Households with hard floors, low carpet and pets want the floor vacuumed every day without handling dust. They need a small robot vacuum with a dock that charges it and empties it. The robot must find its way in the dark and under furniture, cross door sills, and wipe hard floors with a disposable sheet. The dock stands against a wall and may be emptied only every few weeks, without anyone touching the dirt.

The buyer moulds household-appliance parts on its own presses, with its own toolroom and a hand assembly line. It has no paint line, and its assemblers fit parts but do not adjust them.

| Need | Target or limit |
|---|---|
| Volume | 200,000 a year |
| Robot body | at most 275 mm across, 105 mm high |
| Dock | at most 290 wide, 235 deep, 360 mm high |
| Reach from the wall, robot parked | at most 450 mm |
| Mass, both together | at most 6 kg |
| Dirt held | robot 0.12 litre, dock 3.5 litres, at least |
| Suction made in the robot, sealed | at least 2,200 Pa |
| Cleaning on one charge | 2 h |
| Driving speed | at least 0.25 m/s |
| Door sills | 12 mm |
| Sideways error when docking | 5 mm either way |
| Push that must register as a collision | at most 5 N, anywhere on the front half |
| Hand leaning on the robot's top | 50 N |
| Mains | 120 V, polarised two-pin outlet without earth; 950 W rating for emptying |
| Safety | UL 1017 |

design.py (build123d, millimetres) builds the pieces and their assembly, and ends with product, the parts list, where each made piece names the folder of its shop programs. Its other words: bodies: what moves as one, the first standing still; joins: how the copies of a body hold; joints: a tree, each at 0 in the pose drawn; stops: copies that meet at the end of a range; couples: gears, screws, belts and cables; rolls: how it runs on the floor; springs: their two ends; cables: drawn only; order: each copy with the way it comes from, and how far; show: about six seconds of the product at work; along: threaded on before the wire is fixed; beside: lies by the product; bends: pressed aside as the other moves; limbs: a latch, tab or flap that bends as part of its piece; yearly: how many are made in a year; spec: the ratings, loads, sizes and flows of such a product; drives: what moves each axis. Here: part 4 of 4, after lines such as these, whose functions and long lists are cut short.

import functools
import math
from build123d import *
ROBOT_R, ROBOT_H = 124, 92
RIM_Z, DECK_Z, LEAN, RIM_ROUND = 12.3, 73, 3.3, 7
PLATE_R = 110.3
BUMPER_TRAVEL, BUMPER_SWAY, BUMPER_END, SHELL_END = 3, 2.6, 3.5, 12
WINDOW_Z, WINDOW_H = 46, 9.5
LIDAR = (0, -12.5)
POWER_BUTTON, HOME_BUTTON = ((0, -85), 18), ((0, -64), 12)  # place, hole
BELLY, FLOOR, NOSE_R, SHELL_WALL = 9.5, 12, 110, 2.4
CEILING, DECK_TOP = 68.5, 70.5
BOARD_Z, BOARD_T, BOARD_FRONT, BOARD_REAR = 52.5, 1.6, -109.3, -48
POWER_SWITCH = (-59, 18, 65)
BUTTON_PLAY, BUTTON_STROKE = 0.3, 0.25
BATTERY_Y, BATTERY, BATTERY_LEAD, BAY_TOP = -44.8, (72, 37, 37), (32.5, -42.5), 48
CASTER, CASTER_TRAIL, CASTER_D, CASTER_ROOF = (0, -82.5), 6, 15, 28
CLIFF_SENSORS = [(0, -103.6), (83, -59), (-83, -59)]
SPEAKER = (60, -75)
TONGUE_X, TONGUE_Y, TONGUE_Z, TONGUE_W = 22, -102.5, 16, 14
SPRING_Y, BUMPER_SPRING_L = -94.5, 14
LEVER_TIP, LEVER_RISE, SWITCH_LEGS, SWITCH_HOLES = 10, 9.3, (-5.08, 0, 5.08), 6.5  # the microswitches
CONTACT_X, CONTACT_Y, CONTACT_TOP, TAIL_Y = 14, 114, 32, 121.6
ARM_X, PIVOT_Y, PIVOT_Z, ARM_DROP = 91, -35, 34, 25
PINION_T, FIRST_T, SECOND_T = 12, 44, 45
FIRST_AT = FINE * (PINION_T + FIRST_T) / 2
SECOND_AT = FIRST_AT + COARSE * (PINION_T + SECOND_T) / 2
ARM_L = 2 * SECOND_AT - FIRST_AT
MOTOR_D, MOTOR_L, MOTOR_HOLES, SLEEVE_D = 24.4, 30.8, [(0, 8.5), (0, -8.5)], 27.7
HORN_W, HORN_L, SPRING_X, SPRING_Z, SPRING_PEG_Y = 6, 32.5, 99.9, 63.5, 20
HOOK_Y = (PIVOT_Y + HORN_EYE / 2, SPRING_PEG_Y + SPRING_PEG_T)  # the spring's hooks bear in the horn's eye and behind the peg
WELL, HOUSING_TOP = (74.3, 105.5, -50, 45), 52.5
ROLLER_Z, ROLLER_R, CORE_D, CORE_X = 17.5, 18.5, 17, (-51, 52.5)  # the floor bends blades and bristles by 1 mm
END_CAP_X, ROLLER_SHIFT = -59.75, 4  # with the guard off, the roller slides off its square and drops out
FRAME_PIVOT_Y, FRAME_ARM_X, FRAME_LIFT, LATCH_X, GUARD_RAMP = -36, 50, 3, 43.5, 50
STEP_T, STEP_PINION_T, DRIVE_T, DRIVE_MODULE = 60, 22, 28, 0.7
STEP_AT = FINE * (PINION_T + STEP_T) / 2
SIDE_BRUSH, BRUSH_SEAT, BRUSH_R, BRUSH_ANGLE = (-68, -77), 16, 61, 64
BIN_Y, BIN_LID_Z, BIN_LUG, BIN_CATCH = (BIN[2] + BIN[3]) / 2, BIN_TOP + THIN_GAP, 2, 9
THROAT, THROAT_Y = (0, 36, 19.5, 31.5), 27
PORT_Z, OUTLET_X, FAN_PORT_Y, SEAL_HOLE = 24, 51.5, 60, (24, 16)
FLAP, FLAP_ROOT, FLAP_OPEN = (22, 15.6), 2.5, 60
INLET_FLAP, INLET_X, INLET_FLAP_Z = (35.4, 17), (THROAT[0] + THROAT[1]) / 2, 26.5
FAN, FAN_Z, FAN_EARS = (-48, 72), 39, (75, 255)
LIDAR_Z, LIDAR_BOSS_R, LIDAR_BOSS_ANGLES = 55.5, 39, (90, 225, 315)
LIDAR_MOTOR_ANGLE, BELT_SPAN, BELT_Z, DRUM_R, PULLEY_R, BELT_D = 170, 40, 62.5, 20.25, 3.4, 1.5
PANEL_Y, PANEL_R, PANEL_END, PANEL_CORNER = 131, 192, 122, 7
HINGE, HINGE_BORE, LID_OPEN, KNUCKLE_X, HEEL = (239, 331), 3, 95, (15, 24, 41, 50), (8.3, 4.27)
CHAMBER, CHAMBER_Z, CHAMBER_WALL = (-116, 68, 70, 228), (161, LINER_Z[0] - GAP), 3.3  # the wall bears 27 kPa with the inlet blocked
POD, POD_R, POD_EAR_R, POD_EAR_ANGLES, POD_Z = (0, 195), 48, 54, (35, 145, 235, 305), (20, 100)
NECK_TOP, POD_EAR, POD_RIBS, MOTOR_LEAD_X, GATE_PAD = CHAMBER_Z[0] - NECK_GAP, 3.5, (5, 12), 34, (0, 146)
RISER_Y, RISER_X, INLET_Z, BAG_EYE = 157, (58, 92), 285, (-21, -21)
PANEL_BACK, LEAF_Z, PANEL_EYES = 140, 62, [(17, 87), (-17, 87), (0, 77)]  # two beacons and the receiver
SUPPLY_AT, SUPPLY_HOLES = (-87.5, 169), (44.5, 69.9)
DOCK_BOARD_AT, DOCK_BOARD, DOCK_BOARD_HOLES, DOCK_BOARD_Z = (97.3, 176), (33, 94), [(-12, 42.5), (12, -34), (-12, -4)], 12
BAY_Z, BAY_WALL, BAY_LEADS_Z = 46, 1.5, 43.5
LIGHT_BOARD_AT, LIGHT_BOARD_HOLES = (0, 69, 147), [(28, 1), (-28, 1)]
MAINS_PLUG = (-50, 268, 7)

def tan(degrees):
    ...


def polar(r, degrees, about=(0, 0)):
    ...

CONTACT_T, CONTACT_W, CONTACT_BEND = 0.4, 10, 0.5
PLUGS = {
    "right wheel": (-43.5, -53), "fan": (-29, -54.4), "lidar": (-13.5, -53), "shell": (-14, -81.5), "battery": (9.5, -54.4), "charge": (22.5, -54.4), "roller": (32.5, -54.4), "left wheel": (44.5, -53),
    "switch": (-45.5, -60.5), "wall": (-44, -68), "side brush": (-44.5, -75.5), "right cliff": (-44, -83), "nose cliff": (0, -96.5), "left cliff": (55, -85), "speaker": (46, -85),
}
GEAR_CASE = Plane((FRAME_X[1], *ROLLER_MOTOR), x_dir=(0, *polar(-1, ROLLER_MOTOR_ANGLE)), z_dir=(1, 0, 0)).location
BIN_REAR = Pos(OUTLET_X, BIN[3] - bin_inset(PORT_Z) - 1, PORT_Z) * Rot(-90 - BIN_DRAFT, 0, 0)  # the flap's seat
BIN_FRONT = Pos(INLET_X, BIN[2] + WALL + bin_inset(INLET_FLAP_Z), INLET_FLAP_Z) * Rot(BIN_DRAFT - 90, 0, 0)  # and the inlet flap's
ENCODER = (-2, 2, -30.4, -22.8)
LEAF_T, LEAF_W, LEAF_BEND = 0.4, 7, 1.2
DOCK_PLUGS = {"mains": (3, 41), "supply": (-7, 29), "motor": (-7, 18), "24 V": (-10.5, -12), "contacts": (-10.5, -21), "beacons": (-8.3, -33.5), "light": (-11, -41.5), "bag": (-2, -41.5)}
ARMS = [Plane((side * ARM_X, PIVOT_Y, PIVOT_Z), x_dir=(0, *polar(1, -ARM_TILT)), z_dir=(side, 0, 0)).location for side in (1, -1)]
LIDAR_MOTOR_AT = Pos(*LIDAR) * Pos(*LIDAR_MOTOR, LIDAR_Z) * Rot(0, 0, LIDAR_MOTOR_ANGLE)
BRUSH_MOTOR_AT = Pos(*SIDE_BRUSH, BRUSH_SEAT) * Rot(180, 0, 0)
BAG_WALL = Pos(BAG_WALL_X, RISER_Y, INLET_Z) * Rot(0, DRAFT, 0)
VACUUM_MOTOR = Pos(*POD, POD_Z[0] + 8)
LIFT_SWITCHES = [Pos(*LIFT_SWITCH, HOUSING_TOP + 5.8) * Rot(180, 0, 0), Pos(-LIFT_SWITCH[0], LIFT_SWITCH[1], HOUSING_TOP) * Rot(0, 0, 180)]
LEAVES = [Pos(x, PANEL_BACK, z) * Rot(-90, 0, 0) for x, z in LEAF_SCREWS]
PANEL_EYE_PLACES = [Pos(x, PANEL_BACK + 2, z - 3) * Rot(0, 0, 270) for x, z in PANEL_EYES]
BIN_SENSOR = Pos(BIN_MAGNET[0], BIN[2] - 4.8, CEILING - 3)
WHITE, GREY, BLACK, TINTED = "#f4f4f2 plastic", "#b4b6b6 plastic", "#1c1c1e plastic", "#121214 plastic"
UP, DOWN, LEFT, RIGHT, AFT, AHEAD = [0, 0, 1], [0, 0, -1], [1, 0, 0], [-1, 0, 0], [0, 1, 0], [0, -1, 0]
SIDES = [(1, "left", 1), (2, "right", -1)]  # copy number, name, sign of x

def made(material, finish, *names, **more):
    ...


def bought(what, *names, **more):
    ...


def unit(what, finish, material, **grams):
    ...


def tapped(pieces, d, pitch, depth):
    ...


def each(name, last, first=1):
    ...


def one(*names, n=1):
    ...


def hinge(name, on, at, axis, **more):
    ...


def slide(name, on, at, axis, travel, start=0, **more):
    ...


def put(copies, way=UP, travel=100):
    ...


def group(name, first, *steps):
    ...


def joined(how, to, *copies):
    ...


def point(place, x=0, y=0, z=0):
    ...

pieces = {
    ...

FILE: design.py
    **made("ABS", BLACK, "Wheel hub", "Gear case", "Lidar base", "Lidar rotor", "Lidar hood", "Dust nozzle"),
    **made("PC", TINTED, "Front window", "Side window"),
    **made("PC V0", TINTED, "Front panel", "Beacon window"),
    **made("PC", "#3a3a3e plastic", "Rear window"),
    **made("PC", "#d8dadc plastic", "Light bar"),
    **made("PC", "clear", "Dust bin", "Bin lid"),
    **made("PP V0", BLACK, "Motor pod", "Pod cap"),
    **made("acetal (POM)", "#efeee6 plastic", "First gear", "Axle gear", "Step gear", "Lidar pulley"),
    **made("acetal (POM)", BLACK, "Caster roller", "Arm cover", "Gear case cover"),
    **made("PA6", "#e6dfc8 plastic", "Motor pinion", "Second gear", "Drive gear"),
    **made("PA6", WHITE, "Side brush hub", "Caster fork"),
    **made("TPE", "black rubber", "Tyre", "Throat"),
    **made("rubber EPDM", "black rubber", "Roller blade", "Guard lip", "Bin flap", "Inlet flap", "Lower mount", "Upper mount"),
    **made("foam", "dark grey foam", "Bin seal", "Bin gasket", "Duct gasket", "Fan seal", "Nozzle seal", "Collar seal", "Riser seal", "Neck seal", "Lid seal"),
    **made("foam", "dark grey foam", "Battery pad", "Mop pad", "Exhaust foam", "Inlet filter", "Motor filter", "Vent foam"),
    **made("felt", "grey felt", "Felt washer", "Brush felt"),
    **made("cold-heading steel C10C", "nickel", "Wheel axle", "Caster stem", "Hinge pin"),
    **made("spring steel", "steel", "Wheel spring", "Bumper spring"),
    **made("brass C260", "nickel", "Charging plate"),
    **made("phosphor bronze", "nickel", "Dock contact", flexible=True),
    **made("FR4", "green", "Main board", "Dock board", "Light board"),
    **bought("TAPPING 2.9x9.5", "Cover screw", "Housing screw", "Duct screw", "Lidar screw", "Board screw", "Plate screw", "Base screw", "Tower screw"),
    **bought("TAPPING 2.9x9.5", "Chamber screw", "Nozzle screw", "Supply screw", "Dock board screw", "Winder screw", "Panel screw", "Light screw", "Liner screw", "Bay screw"),
    **bought("TAPPING 2.9x13", "Shell screw", "Fan screw", "Pod screw"),
    **bought("TAPPING 2.9x6.5", "Contact screw"),
    **bought("TAPPING 1.9x10", "Switch screw"),
    **bought("TAPPING 2.2x6.5", "Bumper screw", "Arm screw", "Case screw", "Frame screw", "Module screw"),
    **bought("flange-head tapping screw 2.9 x 6.5", "Guide screw", "Trunnion screw", material="steel", finish="zinc steel", grams=0.8, threads=[{"male": True, "d": 2.9, "pitch": -1.3, "from": [0, 0, 0], "to": [0, 0, -6.5]}]),
    **bought("ISO7045 M2x4", "Motor screw"),  # the machine screws have a thread-locking patch
    **bought("ISO7045 M2x5", "Brush screw"),
    **bought("ISO7045 M3x5", "Gear motor screw"),
    **bought("ISO2338 2x12", "Gear pin"),
    **bought("slotted spring pin ISO 8752 2 x 16, heavy duty, 2.82 kN", "Caster pin", material="spring steel", finish="oiled spring steel", grams=0.24, flexible=True),
    **bought("ISO2338 3x16", "Roller pin"),
    **bought("DIN6799 3.2", "Caster clip"),
    **bought("MAGNET 6x3", "Deck magnet", "Plate magnet", "Bin magnet", "Lid magnet", "Chamber magnet"),
    **bought("BEARING 688", "Drive bearing outer", "Drive bearing inner"),
    **bought("BEARING 683", "Idle bearing outer", "Idle bearing inner"),
    **bought("BEARING 6802", "Lidar bearing outer", "Lidar bearing inner"),
    **unit("flanged sintered bush 4 x 8 x 8, flange 12 x 2", "bronze", "sintered bronze SINT-A50, oil-soaked", Axle_bush=2.8),
    **tapped(unit("brushed DC motor 370, 14.4 V 3 W, 7000 rpm, with knurled shaft, Hall encoder and suppression capacitors", "zinc steel", "steel", Wheel_motor=54, Wheel_motor_shaft=4), 2, 0.4, 3),
    **tapped(unit("brushed DC motor 370, 14.4 V 5 W, 10000 rpm, with knurled shaft and suppression capacitors", "zinc steel", "steel", Roller_motor=54, Roller_motor_shaft=1), 2, 0.4, 3),
    **tapped(unit("brushed DC motor 300, 5 V 0.3 W, 4000 rpm, with knurled shaft and suppression capacitors", "zinc steel", "steel", Lidar_motor=22, Lidar_motor_shaft=0.5), 2, 0.4, 3),
    **tapped(unit("spur gear motor 25 mm, 50:1, 14.4 V 1 W, 150 rpm, with tapped D shaft and suppression capacitors", "zinc steel", "steel", Side_brush_motor=68, Side_brush_shaft=2), 3, 0.5, 4),
    **unit("brushless DC motor with centrifugal fan and scroll, 14.4 V 18 W, 2500 Pa, 20000 rpm, with driver and Hall encoder", BLACK, "PBT", Suction_fan=120, Fan_impeller=15),
    **unit("through-flow vacuum motor 120 V 950 W, 35000 rpm, double insulated, with thermal cut-out and suppression capacitors", "zinc steel", "steel", Vacuum_motor=560, Vacuum_rotor=260),
    **unit("lithium-ion battery 14.4 V 3.2 Ah, four 18650 cells, with protection board and thermistor", "#2456b4 plastic", "lithium cells", Battery=210),
    **unit("snap-in battery connector, three blades, 5 A", BLACK, "PBT", Battery_socket=1),

    **unit("open frame power supply 100 to 240 V AC to 24 V, 1.25 A, 30 W", "green", "circuit board", Power_supply=68),
    **unit("triangulation laser range finder 5 V 1 W, 8 m, with optical data link", BLACK, "PC", Lidar_range_finder=18),
    **unit("inductive power coil 14 x 2, transmitting, 5 V, with photodiode", "copper", "copper", Fixed_coil=2),
    **unit("inductive power coil 14 x 2, receiving, with infrared diode", "copper", "copper", Turning_coil=2),
    **unit("snap-in slotted optical interrupter, encoder for 15 teeth, 3.3 V", BLACK, "PC", Lidar_encoder=0.4),
    **unit("polyurethane round belt 1.5 x 156", "black rubber", "rubber", Lidar_belt=0.3),
    **unit("reflective infrared cliff sensor 3.3 V", BLACK, "PC", Cliff_sensor=2),
    **unit("infrared distance sensor 3.3 V", BLACK, "PC", Wall_sensor=0.6, Bag_sensor=0.6),
    **unit("infrared receiver 38 kHz 3.3 V", BLACK, "PC", Dock_receiver=0.6, Tower_receiver=0.6),
    **unit("Hall switch sensor 3.3 V, on a small board", BLACK, "PBT", Bin_sensor=0.3),
    **unit("infrared beacon emitter 940 nm, 50 mA", BLACK, "PC", Beacon=0.6, Dock_emitter=0.6),
    **unit("mylar voice speaker 20 mm, 8 ohm, 0.5 W", "zinc steel", "steel", Speaker=2.5),
    **unit("SMD push switch with snap dome, 6 mm square, 5 high, 1.6 N", BLACK, "PBT", Tact_switch=0.2, Tact_plunger=0.05),
    **unit("snap-in rocker switch 15 x 10, 3 A", BLACK, "PA6", Power_switch=2),
    **unit("subminiature microswitch with long lever, 13 x 6, 3 A, right-angle PCB", BLACK, "PBT", Bumper_switch=0.5),
    **bought("subminiature microswitch with long lever, 13 x 6, 3 A, right-angle PCB", "Bumper switch lever", material="stainless spring steel 301", finish="stainless steel", grams=0.1, flexible=True),
    **unit("subminiature microswitch with long lever, 13 x 6, 3 A, solder", BLACK, "PBT", Lift_switch=0.5),
    **bought("subminiature microswitch with long lever, 13 x 6, 3 A, solder", "Lift switch lever", material="stainless spring steel 301", finish="stainless steel", grams=0.1, flexible=True),
    **bought("nylon bristle tuft", "Bristle tuft", material="PA6", finish="#b9b9b6 plastic", grams=0.2, flexible=True),
    **unit("nylon bristle strip with a T-root", "#3c3c3c plastic", "PA6", Bristle_strip=1.6),
    **unit("pleated filter with mesh and foam edge, 47 x 50 x 7", "white", "paper", Filter=6),
    **unit("pleated filter with mesh and foam edge, 47 x 50 x 7", "dark grey foam", "foam", Filter_gasket=0.1),
    **unit("dust bag 4 L with sliding collar", "white fabric", "fabric", Dust_bag=16),
    **unit("dust bag 4 L with sliding collar", GREY, "PP", Bag_collar=10),
    **unit("self-adhesive hook tape 130 x 8", "black fabric", "PA6", Mop_tape=0.5),
    **unit("self-adhesive rubber foot 14 x 1", "grey rubber", "rubber", Tower_foot=0.2),
    **unit("strain relief bushing, hole 11.1 x 10, flat cord 7.2 x 3.8", BLACK, "PA6", Cord_bushing=1.4),
    **unit("moulded polarised mains plug NEMA 1-15P, 125 V 10 A, on a flat 18 AWG cord", WHITE, "PVC", Mains_plug=11),
}

pieces["Side brush shaft"]["threads"] = [{"male": False, "d": 2, "pitch": 0.4, "from": [0, 0, 10], "to": [0, 0, 5]}]

lid_copies = one("Lid", "Lid liner", "Lid seal", "Lid magnet") + each("Liner screw", 4)
tower_copies = one("Tower base", "Tower lower shell", "Front panel", "Light bar", "Light board", "Tower upper shell", "Bag chamber", "Bag holder", "Bag collar", "Dust bag", "Bag sensor", "Inlet elbow")
tower_copies += one("Front riser", "Rear riser", "Riser seal", "Collar seal", "Chamber magnet", "Beacon window", "Tower receiver", "Motor filter", "Board cover", "Supply cover")
tower_copies += one("Dust nozzle", "Nozzle seal", "Motor pod", "Pod cap", "Lower mount", "Upper mount", "Vacuum motor", "Neck seal", "Inlet filter", "Power supply", "Dock board", "Cord winder", "Cord bushing", "Mains plug")
tower_copies += [c for name in ("Tower foot", "Base screw", "Tower screw", "Chamber screw", "Supply screw", "Pod screw") for c in each(name, 4)] + each("Dock board screw", 3)
tower_copies += [c for name in ("Panel screw", "Light screw", "Nozzle screw", "Dock contact", "Contact screw", "Beacon", "Vent foam", "Winder screw", "Hinge pin", "Bay screw") for c in each(name, 2)]

bodies = {
    "chassis": ["Chassis-1"],
    "bumper": one("Bumper", "Bumper strip", "Front window", "Side window") + each("Bumper screw", 6),
    "top plate": ["Top plate-1", *each("Plate magnet", 3)],
    "bin": one("Dust bin", "Bin lid", "Bin gasket", "Bin flap", "Inlet flap", "Bin magnet", "Filter", "Filter gasket"),
    "power button": ["Power button-1", "Tact plunger-1"],
    "home button": ["Home button-1", "Tact plunger-2"],
    "caster": one("Caster fork", "Caster stem", "Caster clip", "Caster pin"),
    "caster wheel": ["Caster roller-1"],
    "roller frame": one("Roller frame", "Gear case", "Gear case cover", "Roller motor", "Drive bearing outer", "Idle bearing outer", "End cap", "Roller guard", "Guard lip", "Throat")
    + ["Gear pin-5", *each("Case screw", 3), *each("Frame screw", 2), *each("Motor screw", 6, 5)],
    "roller": one("Roller core", "Roller plug", "Roller pin", "Felt washer", "Drive gear", "Drive bearing inner", "Idle bearing inner") + each("Roller blade", 3) + each("Bristle strip", 3),
    "step gear": ["Step gear-1"],
    "roller motor": ["Roller motor shaft-1", "Motor pinion-3"],
    "side brush": ["Side brush hub-1", "Brush felt-1", "Brush screw-1", "Side brush shaft-1", *each("Bristle tuft", 3)],
    "fan": ["Fan impeller-1"],
    "lidar": one("Lidar rotor", "Lidar hood", "Lidar range finder", "Lidar bearing outer", "Turning coil") + each("Module screw", 2),
    "lidar motor": one("Lidar motor shaft", "Lidar pulley"),
    "tower": tower_copies,
    "tower fan": ["Vacuum rotor-1"],
    "lid": lid_copies,
}

joints = [
    slide("bumper", "chassis", (0, TONGUE_Y, TONGUE_Z + 1), AFT, BUMPER_TRAVEL),
    slide("top plate", "chassis", (0, 0, DECK_Z), UP, 80, comes_out=True, holds_by="hand", after={"tower": 300}),  # three pairs of magnets hold it
    slide("bin", "chassis", (27, 60, 40), UP, 70, comes_out=True, holds_by="hand", after={"tower": 300, "top plate": 80}),  # its seals and the top plate keep it down
    slide("power button", "chassis", (*POWER_BUTTON[0], DECK_TOP), DOWN, BUTTON_STROKE, -BUTTON_PLAY, holds_by=["Tact switch-1", "Tact plunger-1"]),
    slide("home button", "chassis", (*HOME_BUTTON[0], DECK_TOP), DOWN, BUTTON_STROKE, -BUTTON_PLAY, holds_by=["Tact switch-2", "Tact plunger-2"]),
    hinge("caster", "chassis", (*CASTER, CASTER_ROOF + 4), UP),
    hinge("caster wheel", "caster", (0, CASTER[1] + CASTER_TRAIL, CASTER_D / 2), LEFT),
    hinge("roller frame", "chassis", (0, FRAME_PIVOT_Y, ROLLER_Z), LEFT, range=[0, FRAME_LIFT]),
    hinge("roller", "roller frame", (0, 0, ROLLER_Z), LEFT),
    hinge("step gear", "roller frame", point(GEAR_CASE, STEP_AT, 0, 6), LEFT),
    hinge("roller motor", "roller frame", point(GEAR_CASE), LEFT),
    hinge("side brush", "chassis", (*SIDE_BRUSH, BRUSH_SEAT), UP),
    hinge("fan", "chassis", (*FAN, FAN_Z + 20), DOWN),
    hinge("lidar", "chassis", (*LIDAR, BELT_Z), UP),
    hinge("lidar motor", "chassis", point(LIDAR_MOTOR_AT), UP),
    slide("tower", "chassis", (0, PANEL_Y, 25), AFT, 300, comes_out=True),  # nothing joins the two: the tower stands and the robot drives off
    hinge("tower fan", "tower", point(VACUUM_MOTOR, z=40), UP),
    hinge("lid", "tower", (0, *HINGE), RIGHT, range=[0, LID_OPEN], holds_by="hand"),  # magnets keep it shut, and its weight open past centre
]

stops = [
    *({"joint": "bumper", "at": at, "between": ["Bumper strip-1", "Chassis-1"]} for at in (0, BUMPER_TRAVEL)),
    *({"joint": "roller frame", "at": at, "between": ["Roller frame-1", "Chassis-1"]} for at in (0, FRAME_LIFT)),
    {"joint": "power button", "at": -BUTTON_PLAY, "between": ["Power button-1", "Upper shell-1"]},
    {"joint": "power button", "at": BUTTON_STROKE, "between": ["Tact plunger-1", "Tact switch-1"]},
    {"joint": "home button", "at": -BUTTON_PLAY, "between": ["Home button-1", "Upper shell-1"]},
    {"joint": "home button", "at": BUTTON_STROKE, "between": ["Tact plunger-2", "Tact switch-2"]},
    *({"joint": "lid", "at": at, "between": ["Lid liner-1", "Bag chamber-1"]} for at in (0, LID_OPEN)),
]

limbs = [
    {"name": name, "of": copy, "box": [[-w, FLAP_ROOT - h / 2, -1], [w, h, 2]], "at": point(place, 0, FLAP_ROOT - h / 2, t / 2), "axis": LEFT, "range": [0, FLAP_OPEN]}
    for name, copy, (w, h), t, place in (("flap", "Bin flap-1", FLAP, 1, BIN_REAR), ("inlet flap", "Inlet flap-1", INLET_FLAP, 0.5, BIN_FRONT))
]

couples = [
    {"follows": "step gear", "drive": "roller", "ratio": -DRIVE_T / STEP_PINION_T, "between": ["Step gear-1", "Drive gear-1"]},
    {"follows": "roller motor", "drive": "step gear", "ratio": -STEP_T / PINION_T, "between": ["Motor pinion-3", "Step gear-1"]},
    {"follows": "lidar motor", "drive": "lidar", "between": ["Lidar pulley-1", "Lidar rotor-1"], "belt": "Lidar belt-1"},
]

drives = [
    {"joint": "roller", "by": one("Roller motor", "Roller motor shaft"), "rated": 0.022, "peak": 0.07, "speed": 7800},
    {"joint": "side brush", "by": one("Side brush motor", "Side brush shaft"), "rated": 0.025, "peak": 0.08, "speed": 900},
    {"joint": "lidar", "by": one("Lidar motor", "Lidar motor shaft"), "rated": 0.003, "peak": 0.01, "speed": 1980},
    {"joint": "fan", "by": one("Suction fan", "Fan impeller"), "rated": 0.007, "peak": 0.012, "speed": 120000},
    {"joint": "tower fan", "by": one("Vacuum motor", "Vacuum rotor"), "rated": 0.15, "peak": 0.3, "speed": 210000},
]

joins = [
    *joined("glue", "Bumper-1", *one("Front window", "Side window")),
    *joined("glue", "Upper shell-1", "Rear window-1", *each("Deck magnet", 3), *each("Dock receiver", 3, 2), *one("Dock emitter", "Bin sensor", "Exhaust foam")),
    *joined("glue", "Top plate-1", *each("Plate magnet", 3)),
    *joined("snap", "Upper shell-1", "Power switch-1"),
    *joined("snap", "Chassis-1", "Mop plate-1", "Battery socket-1"),
    *joined("glue", "Mop plate-1", "Mop pad-1", *each("Mop tape", 2)),
    *joined("glue", "Chassis-1", "Speaker-1", "Battery pad-1", *each("Cliff sensor", 3)),
    *joined("glue", "Right wheel housing-1", "Wall sensor-1"),
    *joined("solder", "Main board-1", "Dock receiver-1", *each("Tact switch", 2), *each("Bumper switch", 2)),
    *joined("rests", "Tact plunger-1", "Power button-1"),
    *joined("rests", "Tact plunger-2", "Home button-1"),
    *joined("press", "Caster fork-1", *one("Caster stem", "Caster pin")),
    *joined("snap", "Caster stem-1", "Caster clip-1"),
    *joined("press", "Gear case-1", "Gear pin-5"),
    *joined("press", "Roller motor shaft-1", "Motor pinion-3"),
    *joined("glue", "Gear case-1", "Drive bearing outer-1"),
    *joined("glue", "Drive gear-1", "Drive bearing inner-1"),
    *joined("glue", "Roller core-1", "Roller plug-1", *each("Roller blade", 3), *each("Bristle strip", 3)),
    *joined("glue", "Roller plug-1", "Roller pin-1"),
    *joined("press", "Roller pin-1", "Idle bearing inner-1"),
    *joined("glue", "End cap-1", "Idle bearing outer-1"),
    *joined("snap", "Roller frame-1", "Roller guard-1", "Throat-1"),
    *joined("glue", "Roller guard-1", "Guard lip-1"),
    *joined("glue", "Side brush hub-1", *each("Bristle tuft", 3)),
    *joined("snap", "Dust bin-1", "Bin lid-1"),
    *joined("glue", "Bin lid-1", "Bin gasket-1", "Bin magnet-1"),
    *joined("glue", "Dust bin-1", "Bin flap-1", "Inlet flap-1"),
    *joined("glue", "Dust duct-1", "Bin seal-1"),
    *joined("glue", "Fan duct-1", "Bin seal-2", "Fan seal-1", "Duct gasket-1"),
    *joined("glue", "Lidar base-1", *one("Lidar bearing inner", "Fixed coil")),
    *joined("snap", "Lidar base-1", "Lidar encoder-1"),
    *joined("glue", "Lidar rotor-1", "Lidar bearing outer-1"),
    *joined("weld", "Lidar rotor-1", "Lidar hood-1"),
    *joined("glue", "Lidar range finder-1", "Turning coil-1"),
    *joined("press", "Lidar motor shaft-1", "Lidar pulley-1"),
    *joined("glue", "Tower base-1", *each("Tower foot", 4)),
    *joined("glue", "Tower lower shell-1", "Light bar-1", *each("Vent foam", 2)),
    *joined("snap", "Tower lower shell-1", "Cord bushing-1"),
    *joined("glue", "Front panel-1", *each("Beacon", 2), *one("Tower receiver", "Beacon window")),
    *joined("press", "Motor pod-1", "Motor filter-1"),
    *joined("glue", "Bag chamber-1", *one("Bag holder", "Inlet elbow", "Bag sensor", "Collar seal", "Neck seal", "Chamber magnet")),
    *joined("press", "Bag chamber-1", "Inlet filter-1", *each("Hinge pin", 2)),
    *joined("rests", "Bag holder-1", "Bag collar-1"),
    *joined("weld", "Front riser-1", "Rear riser-1"),
    *joined("glue", "Inlet elbow-1", "Riser seal-1"),
    *joined("glue", "Dust nozzle-1", *one("Nozzle seal", "Front riser", "Rear riser")),
    *joined("glue", "Lid liner-1", "Lid seal-1", "Lid magnet-1"),
]

springs = [{"copy": f"Bumper spring-{n}", "from": ["bumper", [sign * TONGUE_X, SPRING_Y, FLOOR + 3]], "to": ["chassis", [sign * TONGUE_X, SPRING_Y + BUMPER_SPRING_L, FLOOR + 3]]} for n, _, sign in SIDES]
bends = [[f"Bumper switch lever-{n}", "Bumper-1"] for n in (1, 2)] + [["Throat-1", "Dust bin-1"]]
wheel_steps = []

for (n, side, sign), place in zip(SIDES, ARMS):
    arm, housing, out, inward = f"{side.title()} arm-1", f"{side.title()} wheel housing-1", [sign, 0, 0], [-sign, 0, 0]
    gear_pins, motor_screws, arm_screws = each("Gear pin", 2 * n, 2 * n - 1), each("Motor screw", 2 * n, 2 * n - 1), each("Arm screw", 3 * n, 3 * n - 2)
    cover, motor, bush, shaft, small, first, second, last, axle, hub, tyre = one("Arm cover", "Wheel motor", "Axle bush", "Wheel motor shaft", "Motor pinion", "First gear", "Second gear", "Axle gear", "Wheel axle", "Wheel hub", "Tyre", n=n)
    bodies |= {f"{side} arm": [arm, cover, motor, bush, *gear_pins, *motor_screws, *arm_screws], f"{side} wheel": [last, axle, hub, tyre], f"{side} second gear": [second], f"{side} first gear": [first], f"{side} motor": [shaft, small]}
    joints.append(hinge(f"{side} arm", "chassis", point(place), RIGHT, range=[0, ARM_DROP], holds_by="load", lifted=True))
    joints += [hinge(f"{side} {name}", f"{side} arm", point(place, x, 0, z), LEFT) for name, x, z in (("wheel", ARM_L, -4), ("second gear", SECOND_AT, 6), ("first gear", FIRST_AT, 6), ("motor", 0, 0))]
    stops += [{"joint": f"{side} arm", "at": at, "between": [arm, housing]} for at in (0, ARM_DROP)]
    couples += [
        {"follows": f"{side} second gear", "drive": f"{side} wheel", "ratio": -SECOND_T / PINION_T, "between": [second, last]},
        {"follows": f"{side} first gear", "drive": f"{side} second gear", "ratio": -SECOND_T / PINION_T, "between": [first, second]},
        {"follows": f"{side} motor", "drive": f"{side} first gear", "ratio": -FIRST_T / PINION_T, "between": [small, first]},
    ]
    drives.append({"joint": f"{side} wheel", "by": [motor, shaft], "rated": 0.12, "peak": 0.3, "speed": 570})
    joins += [*joined("press", arm, bush, *gear_pins), *joined("press", shaft, small), *joined("press", axle, last, hub), *joined("overmould", hub, tyre)]
    springs.append({"copy": f"Wheel spring-{n}", "from": [f"{side} arm", [sign * SPRING_X, HOOK_Y[0], SPRING_Z]], "to": ["chassis", [sign * SPRING_X, HOOK_Y[1], SPRING_Z]]})
    bends.append([f"Lift switch lever-{n}", arm])
    wheel_steps += [
        group(f"{side} axle", axle, put(last, out, 30)),
        group(f"{side} tyre", hub, put(tyre, out, 30)),
        group(f"{side} drive", arm, put(bush, out, 30), put(gear_pins, out, 30), put([motor, shaft], inward, 60), put(motor_screws, out, 30), put(small, out, 30), put(first, out, 30),
              put(f"@{side} axle", out, 40), put(second, out, 30), put(cover, out, 30), put(arm_screws, out, 30), put(f"@{side} tyre", inward, 60)),
        group(f"{side} housing", housing, put(one("Lift switch", "Lift switch lever", n=n)), put(f"Switch screw-{n}"), *([put("Wall sensor-1", AHEAD, 30)] if sign < 0 else [])),
    ]

robot_steps = [
    *wheel_steps,
    group("caster", "Caster fork-1", put("Caster stem-1", DOWN, 40), put("Caster roller-1", DOWN, 30), put("Caster pin-1", LEFT, 30)),
    group("roller", "Roller core-1", put(each("Roller blade", 3) + each("Bristle strip", 3), LEFT, 120), put("Roller plug-1", RIGHT, 30), put("Roller pin-1", RIGHT, 30), put("Felt washer-1", RIGHT, 30)),
    group("end cap", "End cap-1", put(one("Idle bearing outer", "Idle bearing inner"), LEFT, 20)),
    group("brush", "@roller", put("@end cap", RIGHT, 30)),
    group("gearbox", "Gear case-1", put(one("Drive bearing outer", "Drive bearing inner"), LEFT, 30), put("Gear pin-5", LEFT, 30), put(one("Roller motor", "Roller motor shaft"), RIGHT, 40), put(each("Motor screw", 6, 5), LEFT, 30),
          put("Motor pinion-3", LEFT, 30), put("Drive gear-1", LEFT, 40), put("Step gear-1", LEFT, 30), put("Gear case cover-1", LEFT, 30), put(each("Case screw", 3), LEFT, 30)),
    group("guard", "Roller guard-1", put("Guard lip-1", DOWN, 20)),
    group("roller unit", "Roller frame-1", put("@gearbox", LEFT, 60), put(each("Frame screw", 2), LEFT, 30), put("Throat-1", AFT, 30)),
    group("side brush", "Side brush hub-1", put(each("Bristle tuft", 3), DOWN, 20), put("Brush felt-1")),
    group("dust duct", "Dust duct-1", put("Bin seal-1", AHEAD, 20)),
    group("fan duct", "Fan duct-1", put("Duct gasket-1", DOWN, 20), put("Bin seal-2", LEFT, 20), put("Fan seal-1")),
    group("mop", "Mop plate-1", put(["Mop pad-1", *each("Mop tape", 2)], DOWN, 20)),
    group("board", "Main board-1", put(each("Tact switch", 2) + each("Tact plunger", 2)), put(each("Bumper switch", 2) + each("Bumper switch lever", 2)), put("Dock receiver-1", DOWN, 20)),
    group("range finder", "Lidar range finder-1", put("Turning coil-1", DOWN, 20)),
    group("lidar head", "Lidar rotor-1", put("@range finder"), put(each("Module screw", 2)), put("Lidar hood-1")),
    group("lidar", "Lidar base-1", put(one("Lidar bearing inner", "Lidar bearing outer")), put("Fixed coil-1"), put(one("Lidar motor", "Lidar motor shaft"), DOWN, 40), put(each("Motor screw", 8, 7)),
          put("Lidar pulley-1"), put("@lidar head"), {"put": ["Lidar belt-1"], "in_place": "threaded"}, put("Lidar encoder-1", DOWN, 20), put("Turret cap-1")),
    group("shell", "Upper shell-1", put("Rear window-1"), put(each("Deck magnet", 3)), put("Power switch-1"), put(each("Dock receiver", 3, 2) + one("Dock emitter", "Bin sensor", "Exhaust foam"), DOWN),
          put(one("Power button", "Home button"), DOWN), put("@lidar", DOWN), put(each("Lidar screw", 3), DOWN)),
    group("bumper", "Bumper-1", put("Front window-1", AFT, 20), put("Side window-1", LEFT, 20)),
    group("bin lid", "Bin lid-1", put("Bin gasket-1", DOWN, 20), put("Bin magnet-1")),
    group("bin", "Dust bin-1", put(one("Bin flap", "Inlet flap"), AFT, 20), put(one("Filter", "Filter gasket")), put("@bin lid")),
    group("top plate", "Top plate-1", put(each("Plate magnet", 3), DOWN, 20)),
    {"put": ["Chassis-1"]},
    put("Battery socket-1", DOWN, 60), put("@caster", DOWN, 50), put("Caster clip-1", RIGHT, 12),
    put(one("Side brush motor", "Side brush shaft")), put(each("Gear motor screw", 2), DOWN, 30),
    put(["Speaker-1", *each("Cliff sensor", 3), *each("Charging plate", 2)]), put(each("Plate screw", 2)),
    put("@roller unit"), put(each("Trunnion screw", 2)),
    put("@left drive"), put("@right drive"), put("@left housing"), put("@right housing"), put(each("Housing screw", 6)), put(each("Wheel spring", 2)),
    put("@dust duct"), put("Duct screw-1"), put("@fan duct"), put(one("Suction fan", "Fan impeller")), put(each("Fan screw", 2)),
    put("Bumper strip-1"), put(each("Guide screw", 2)), put(each("Bumper spring", 2)),
    put("@board"), put(each("Board screw", 2)),
    put("@shell"), put(each("Shell screw", 6), DOWN), put("@bumper"), put(each("Bumper screw", 6), DOWN, 30),
    put("Battery pad-1", DOWN, 60), put("Battery-1", DOWN, 60), put("Bottom cover-1", DOWN, 30), put(each("Cover screw", 4), DOWN, 30),
    {"put": ["@brush"], "path": [[-ROLLER_SHIFT, 0, 0], [0, 0, -50]]}, put("@guard", DOWN, 40),
    put("@side brush", DOWN, 30), put("Brush screw-1", DOWN, 20), put("@mop", DOWN, 30), put("@bin"), put("@top plate"),
]

tower_steps = [
    group("panel", "Front panel-1", put("Beacon window-1", AHEAD, 20), put([*each("Beacon", 2), "Tower receiver-1"], AFT, 20), put(each("Dock contact", 2), AFT, 30), put(each("Contact screw", 2), AFT, 20)),
    group("nozzle", "Dust nozzle-1", put("Nozzle seal-1", AHEAD, 20)),
    group("riser", "Front riser-1", put("Rear riser-1", AFT, 20)),
    group("pod", "Motor pod-1", put("Lower mount-1"), put("Motor filter-1"), put(one("Vacuum motor", "Vacuum rotor"), UP, 120), put("Upper mount-1"), put("Pod cap-1")),
    group("lower shell", "Tower lower shell-1", put("Light bar-1", DOWN, 20), put("Light board-1"), put(each("Light screw", 2)), put("Vent foam-1", RIGHT, 40), put("Vent foam-2", LEFT, 40), put("Cord winder-1", AFT, 30), put(each("Winder screw", 2), AHEAD, 30)),
    group("chamber", "Bag chamber-1", put("Collar seal-1", RIGHT, 20), put("Bag holder-1"), put("Chamber magnet-1"), put(one("Inlet elbow", "Bag sensor"), LEFT, 70), put("Inlet filter-1", UP, 175), put(one("Neck seal", "Riser seal"), DOWN, 20)),
    group("lid", "Lid-1", put("Lid liner-1", DOWN, 30), put(each("Liner screw", 4), DOWN, 30), put(one("Lid seal", "Lid magnet"), DOWN, 20)),
    group("tower", "Tower base-1", put(each("Tower foot", 4), DOWN, 10), put("@nozzle"), put(each("Nozzle screw", 2)),
          put("@panel", AHEAD, 80), put(each("Panel screw", 2), AFT, 30), put(one("Power supply", "Dock board"), UP, 160), put(each("Supply screw", 4) + each("Dock board screw", 3), UP, 160),
          put("@pod", UP, 160), put(each("Pod screw", 4)), put(one("Board cover", "Supply cover"), UP, 160), put(each("Bay screw", 2), UP, 160), put("@riser", UP, 160),
          put("@lower shell", UP, 275), put(each("Base screw", 4), DOWN, 30), put(one("Cord bushing", "Mains plug"), AFT, 40),
          put("Tower upper shell-1", UP, 160), put(each("Tower screw", 4), UP, 185), put("@chamber", UP, 185), put(each("Chamber screw", 4), UP, 185), put(one("Dust bag", "Bag collar"), UP, 175), put("@lid"),
          put("Hinge pin-1", LEFT, 120), put("Hinge pin-2", RIGHT, 120)),
]

RED, DARK, RIBBON, CORD = "#b3201c plastic", "black rubber", "#8d8f93 plastic", "#f0f0ee plastic"


def tag(at, way, reach):
    """A terminal, and the corner at which its lead first turns."""
    return [Vector(*at), Vector(*at) + Vector(*way) * reach]


def plug(name, reach, aside=0):
    return tag((PLUGS[name][0] + aside, PLUGS[name][1], BOARD_Z + BOARD_T + 2), UP, reach)


def board_lead(name, aside=0):
    """A plug on the dock board, and the corner under the cover's roof."""
    x, y = DOCK_PLUGS[name]
    z = DOCK_BOARD_Z + BOARD_T + 2
    return tag((DOCK_BOARD_AT[0] + x + aside, DOCK_BOARD_AT[1] + y, z), UP, BAY_LEADS_Z - z)


def lead(d, finish, start, corners, end, on="chassis", to=None):
    """A lead that runs straight from corner to corner and rounds each at four times its thickness."""
    path = [*start, *map(Vector, corners), *end[::-1]]
    ways = [(b - a).normalized() for a, b in zip(path, path[1:])]
    through = [[on, path[0], ways[0]]]
    for corner, come, go in zip(path[1:], ways, ways[1:]):
        back = 4 * d * tan(come.get_angle(go) / 2)
        through += [[on, corner - come * back, come], [on, corner + go * back, go]] if back > d / 2 else [[on, corner, (come + go).normalized()]]
    if to:
        through[-1][0] = through[-2][0] = to
    through.append([to or on, path[-1], ways[-1]])
    return {"d": d, "finish": finish, "through": [[body, list(at), list(way)] for body, at, way in through]}


def from_supply(end):
    """The supply's plug at its rear (1) or front (-1) end."""
    return tag((SUPPLY_AT[0], SUPPLY_AT[1] + end * 34.5, DOCK_BOARD_Z + 11), UP, BAY_LEADS_Z - DOCK_BOARD_Z - 11)


def switch_leg(n, leg):
    return tag((*point(LIFT_SWITCHES[n], SWITCH_LEGS[leg], -4)[:2], HOUSING_TOP + 3.5), UP, 8 + leg)


# Rails in the robot: 14.4 V, 3 A from the pack, through the 4 A fuse and the load switch that the rocker works; from it 5 V, 1 A (lidar, speaker).
# 3.3 V, 0.6 A (controller, sensors) comes through two diodes from pack or dock. 24 V from the charging plates wakes the charger U8, which has its own blocking diode and needs no controller:
# it raises a flat pack with 0.15 A, charges with 1 A to 16.6 V, ends by itself and watches the pack's thermistor.
# Wheel motors: a DRV8871 bridge each, 0.95 A at most, with Hall encoder and lift switch on the ribbons of J4 and J5.
# Roller motor: Q2 with a shunt, 1.5 A, J6. Side brush motor: Q3 with a shunt, 0.4 A, J7. Fan: its own driver, 1.3 A, speed and tacho on J8.
# Lidar: motor on Q4, coil on Q5, data link on Q7 and encoder, all on J9. Cliff sensors J10 to J12, wall sensor J13, speaker J15, pack and thermistor J1,
# charging plates J2, rocker J3; rear receivers, emitter and bin sensor J14. Buttons, their lamps, bumper switches and the front receiver stand on the board.
# Rails in the tower: 120 V, 8.5 A from the cord to J1, through the 10 A fuse to the supply (J2) and by the relay to the vacuum motor (J3);
# 24 V, 1.25 A from the supply to J4, switched to the light (J7) and, through a resettable fuse and a shunt, to the contacts (J5);
# 3.3 V for the controller, beacons and receiver (J6) and bag sensor (J8).
# At rest the contacts carry 0.5 mA at most. The tower switches them on when it sees the robot's 10k across them, and empties the bin when the robot's emitter asks.
# Leads to the upper shell and to the bag chamber have a loop, so that they are plugged in before these go on.
cables = [
    lead(1.5, RED, plug("battery", 9, -3), [], tag((BATTERY_LEAD[0], BATTERY_LEAD[1] - 3, BAY_TOP + 4), UP, 9)),
    lead(1.2, RED, plug("charge", 8, -1), [(50, -39, 65), (75, 20, 66), (78, 87, 50), (44, 110, 49)], tag((CONTACT_X + 3.6, CONTACT_Y - 2, CONTACT_TOP + CONTACT_T), UP, 14)),
    lead(1.2, DARK, plug("charge", 7, 1), [(52, -41, 63), (78, 20, 66), (78, 91, 47), (35, 95, 43)], tag((-CONTACT_X + 3.6, CONTACT_Y - 2, CONTACT_TOP + CONTACT_T), UP, 10)),
    lead(1.2, DARK, plug("fan", 9), [(-45, -35, 64), (-58, -10, 62), (-44, 25, 62)], tag((FAN[0], FAN[1] - 15, FAN_Z + 23), AHEAD, 14)),
    lead(1.2, RED, plug("fan", 6, -3), [(-48, -36, 61), (-61, -10, 61), (-47, 24, 62)], tag((FAN[0] - 2, FAN[1] - 14.9, FAN_Z + 23), AHEAD, 14)),
    lead(1.2, RED, plug("roller", 5), [(39, -40, 63), (36, -12, 48), (14, 2, 46)], tag(point(GEAR_CASE, 9, 0, -MOTOR_L - 2.5), RIGHT, 9), to="roller frame"),
    lead(1.2, DARK, plug("roller", 6, 2), [(44, -40, 61), (40, 0, 64), (14, 16, 60)], tag(point(GEAR_CASE, -9, 0, -MOTOR_L - 2.5), RIGHT, 9), to="roller frame"),
    lead(1, RIBBON, plug("left wheel", 8, -2), [(42, -38, 67)], tag(point(ARMS[0], 0, 9.2, -MOTOR_L - 6.9), RIGHT, 9), to="left arm"),
    lead(1, RED, plug("left wheel", 5), [(46, -40, 62)], tag(point(ARMS[0], 3, 9.2, -MOTOR_L - 6.9), RIGHT, 7), to="left arm"),
    lead(1, RIBBON, plug("right wheel", 7, -2), [(-46, -42, 63)], tag(point(ARMS[1], 0, 9.2, -MOTOR_L - 6.9), LEFT, 6), to="right arm"),
    lead(1, RED, plug("right wheel", 7), [(-44, -38, 63)], tag(point(ARMS[1], 3, 9.2, -MOTOR_L - 6.9), LEFT, 7), to="right arm"),
    lead(1, RIBBON, plug("left wheel", 7, 3), [(72, -48, 63)], switch_leg(0, 0)),
    lead(1, DARK, plug("left wheel", 5, 4), [(76, -52, 62), (92, -36, 66)], switch_leg(0, 2)),
    lead(1, RIBBON, plug("right wheel", 7, 2), [(-76, -50, 63)], switch_leg(1, 0)),
    lead(1, DARK, plug("right wheel", 9, 4), [(-78, -56, 65), (-92, -36, 66)], switch_leg(1, 2)),
    lead(1, RIBBON, plug("lidar", 6, -2), [(-16, -44, 61), (-14, -38, 52), (-18, 16, 46), (-1, 16, 46)], tag((-1, LIDAR[1], 65), DOWN, 18)),
    lead(1, RED, plug("lidar", 6, -1), [(-14, -44, 61), (-12, -38, 53), (-13, -18, 52), (-15, 19, 44), (1, 19, 44)], tag((1, LIDAR[1], 65), DOWN, 19)),
    lead(1, RIBBON, plug("lidar", 7), [(-11, -44, 61), (-9, -38, 53), (-22, 10, 52), (-6, 10, 52), (-4, -24, 53)], tag((0, LIDAR[1] + ENCODER[3] + 1.2, LIDAR_Z - 0.6), AFT, 3)),
    lead(1, RIBBON, plug("lidar", 8, 2), [(-40, -48, 63), (-56, -24, 50), (-50, 20, 43), (-66, 20, 43)], tag(point(LIDAR_MOTOR_AT, 9.2, 0, -13.5), RIGHT, 16)),
    lead(1, RED, plug("lidar", 6, 3), [(-38, -45, 62), (-66, -24, 54), (-62, -12, 46), (-44, -20, 44)], tag(point(LIDAR_MOTOR_AT, -9, 1, -13.7), AHEAD, 10)),
    lead(1, RIBBON, plug("shell", 10, 1), [(20, -73, 66), (47, -49, 66), (69, 2, 64), (77, 40, 64), (74, 89, 63)], tag((*polar(PLATE_R - 2.5, 68), CEILING - 3), AHEAD, 6)),
    lead(1, RIBBON, plug("shell", 10, -1), [(-42, -46, 66), (-72, 0, 66), (-74, 40, 64), (-68, 84, 64)], tag((*polar(PLATE_R - 2.5, 112), CEILING - 3), AHEAD, 7)),
    lead(1, RED, plug("shell", 9, -2), [(-44, -46, 64), (-71, 0, 63), (-72, 40, 62), (-72, 82, 61), (-40, 98, 61), (-14, 100, 61)], tag((-4, PLATE_R, CEILING - 3), RIGHT, 7)),
    lead(1, RIBBON, plug("shell", 9, 2), [(20, -75, 64), (49, -49, 64), (58, 2, 66)], tag(point(BIN_SENSOR, -2, -2, 1.5), AHEAD, 8)),
    lead(1, RED, plug("shell", 7, 3), [(21, -77, 62.5), (51.5, -50, 62.5), (61, 2, 66)], tag(point(BIN_SENSOR, 2, -2, 1.5), AHEAD, 8)),
    lead(1, RIBBON, plug("switch", 5), [(-62, -36, 61), (-69, 0, 50), (-71, 38, 45), (-62, 38, 45)], tag((POWER_SWITCH[0] - 2.5, POWER_SWITCH[1], POWER_SWITCH[2] - 13), DOWN, 7)),
    lead(1, RED, plug("switch", 6, 1), [(-58, -36, 61), (-54, 4, 58), (-47, 36, 45), (-56, 36, 45)], tag((POWER_SWITCH[0] + 2.5, POWER_SWITCH[1], POWER_SWITCH[2] - 13), DOWN, 7)),
    lead(1, RIBBON, plug("wall", 8), [(-76, -64, 60)], tag((-92, WELL[2] - 5.8, WINDOW_Z), LEFT, 7)),
    lead(1, RIBBON, plug("side brush", 8), [], tag(point(BRUSH_MOTOR_AT * Rot(0, 0, 135), -9, 0, -37.5), UP, 11)),
    lead(1, RED, plug("side brush", 9, 1), [], tag(point(BRUSH_MOTOR_AT * Rot(0, 0, 135), 9, 0, -37.5), UP, 11)),
    lead(1, RIBBON, plug("right cliff", 8), [(-80, -72, 62)], tag((*CLIFF_SENSORS[2], FLOOR + 14), UP, 10)),
    lead(1, RIBBON, plug("left cliff", 7), [(80, -74, 60)], tag((*CLIFF_SENSORS[1], FLOOR + 14), UP, 12)),
    lead(1, RIBBON, plug("nose cliff", 7), [(7, -112, 62), (6, -110, 48)], tag((*CLIFF_SENSORS[0], FLOOR + 14), UP, 11)),
    lead(1, RIBBON, plug("speaker", 7), [(60, -93, 62), (60, -92, 47)], tag((*SPEAKER, FLOOR + 4), UP, 12)),
    lead(1, RED, plug("speaker", 6, 1), [(63, -91, 62), (63, -89, 47)], tag((SPEAKER[0] + 3, SPEAKER[1], FLOOR + 4), UP, 12)),
    lead(3.6, CORD, tag((MAINS_PLUG[0] + 35, *MAINS_PLUG[1:]), LEFT, 17), [(33, 268, 19), (54, 269, 22), (54, 226, 22), (57, 205, BAY_LEADS_Z)], board_lead("mains"), on="tower"),
    lead(2.4, CORD, board_lead("supply"), [(62, 203, BAY_LEADS_Z), (54, 210, 9), (-52, 208, 9), (-48.5, 203.5, BAY_LEADS_Z)], from_supply(1), on="tower"),
    lead(2.4, DARK, board_lead("motor", 4), [(60, 192, BAY_LEADS_Z), (60, 195, 8)], tag(point(VACUUM_MOTOR, MOTOR_LEAD_X, 0, 16), DOWN, 36), on="tower"),
    lead(2.4, CORD, board_lead("motor", -4), [(64, 197, BAY_LEADS_Z), (58, 202, 8), (0, 204, 8)], tag(point(VACUUM_MOTOR, -MOTOR_LEAD_X, 0, 16), DOWN, 36), on="tower"),
    lead(1.5, RED, from_supply(-1), [(-48, 140, BAY_LEADS_Z), (-20, 143, BAY_LEADS_Z), (20, 143, BAY_LEADS_Z), (45, 138, BAY_LEADS_Z), (72, 138, BAY_LEADS_Z), (85, 145, BAY_LEADS_Z)], board_lead("24 V"), on="tower"),
    lead(1.2, RED, board_lead("contacts", -1), [(84, 141, BAY_LEADS_Z), (70, 136, BAY_LEADS_Z), (46, 136, 58)], tag(point(LEAVES[0], LEAF_W / 2, -4, LEAF_T / 2), LEFT, 14), on="tower"),

    lead(1.2, DARK, board_lead("contacts", 1), [(86, 139, BAY_LEADS_Z), (70, 134, BAY_LEADS_Z), (40, 137, 50), (16, 146, 54)], tag(point(LEAVES[1], LEAF_W / 2, -4, LEAF_T / 2), LEFT, 10), on="tower"),
    *(lead(1, RIBBON, board_lead("beacons", k - 1), [(70, 131 + k, BAY_LEADS_Z), (58, 132 + k, 100), (38, 143, 110 + 2 * k)], tag(point(place, -0.5, 0, 6), UP, 110 + 2 * k - 3 - z), on="tower") for k, (place, (_, z)) in enumerate(zip(PANEL_EYE_PLACES, PANEL_EYES))),
    lead(1, RIBBON, board_lead("light"), [(68, 130, BAY_LEADS_Z), (56, 138, 112), (40, 140, 147)], tag((LIGHT_BOARD_AT[0], LIGHT_BOARD_AT[1] + 4, LIGHT_BOARD_AT[2] - 2), AFT, 14), on="tower"),
    lead(1, RIBBON, board_lead("bag"), [(72, 132, BAY_LEADS_Z), (72, 130, 60), (114, 137, 110), (114, 138, 144), (92, 122, 146), (92, 122, 280), (112, 116, 280), (112, 116, 170), (112, 132, 170), (104, 132, 264)],
         tag(point(BAG_WALL, CHAMBER_WALL + 5, *BAG_EYE), LEFT, 12), on="tower"),
]

product = {
    "name": "Compact lidar robot vacuum with auto-empty dock",
    "yearly": 200000,
    "pieces": pieces,
    "bodies": bodies,
    "joins": joins,
    "joints": joints,
    "stops": stops,
    "limbs": limbs,
    "couples": couples,
    "drives": drives,
    "springs": springs,
    "bends": bends,
    "cables": cables,
    "rolls": {"along": AHEAD, "wheels": [["left wheel", "Tyre-1"], ["right wheel", "Tyre-2"], ["caster wheel", "Caster roller-1"]]},
    "beside": ["Mains plug-1"],
    "order": [*robot_steps, *tower_steps, put("@tower", AFT, 120)],
    "show": [
        {"move": {"lidar": 720, "fan": 2400, "inlet flap": FLAP_OPEN}, "seconds": 1, "steady": True},
        {"move": {"roll": 250, "tower": 250, "lidar": 2160, "side brush": 1440, "roller": 3600, "fan": 7200}, "seconds": 2, "steady": True},
        {"move": {"roll": 0, "tower": 0, "lidar": 3240, "inlet flap": 0}, "seconds": 1.5},
        {"move": {"tower fan": 3600, "flap": FLAP_OPEN, "inlet flap": FLAP_OPEN}, "seconds": 0.5},
        {"move": {"tower fan": 7200, "flap": 0, "inlet flap": 0}, "seconds": 0.5},
        {"move": {"lid": LID_OPEN}, "seconds": 0.8},
        {"move": {"lid": 0}, "seconds": 0.7},
    ],
    "spec": {
        "grams": 5100,
        "volts": 120,
        "watts": 950,
        "run_hours": 2,
        "loads": [
            {"in": "Bag chamber-1", "bar": 0.27},  # the motor's sealed suction, which acts inward
            {"on": "Turret cap-1", "newtons": 50, "way": DOWN, "at": [*LIDAR, ROBOT_H]},  # a hand that leans on it
            {"on": "Motor pod-1", "newtons": 120, "way": DOWN, "at": [POD[0] + 12, POD[1], POD_Z[0] + 2.2]},  # the motor and the squeeze of its mounts
        ],
        "flows": [
            {"of": "air", "in": [INLET_X, THROAT_Y - 4, (THROAT[2] + THROAT[3]) / 2], "out": [FAN[0] - 28, FAN[1] - 14, FAN_Z + 10], "open": {"inlet flap": FLAP_OPEN}},  # cleaning
            {"of": "air", "in": [OUTLET_X, BIN_Y, PORT_Z], "out": [CHAMBER[1] + 2, RISER_Y, INLET_Z], "open": {"flap": FLAP_OPEN}, "shut": {"flap": 0}},  # emptying
        ],
    },
}
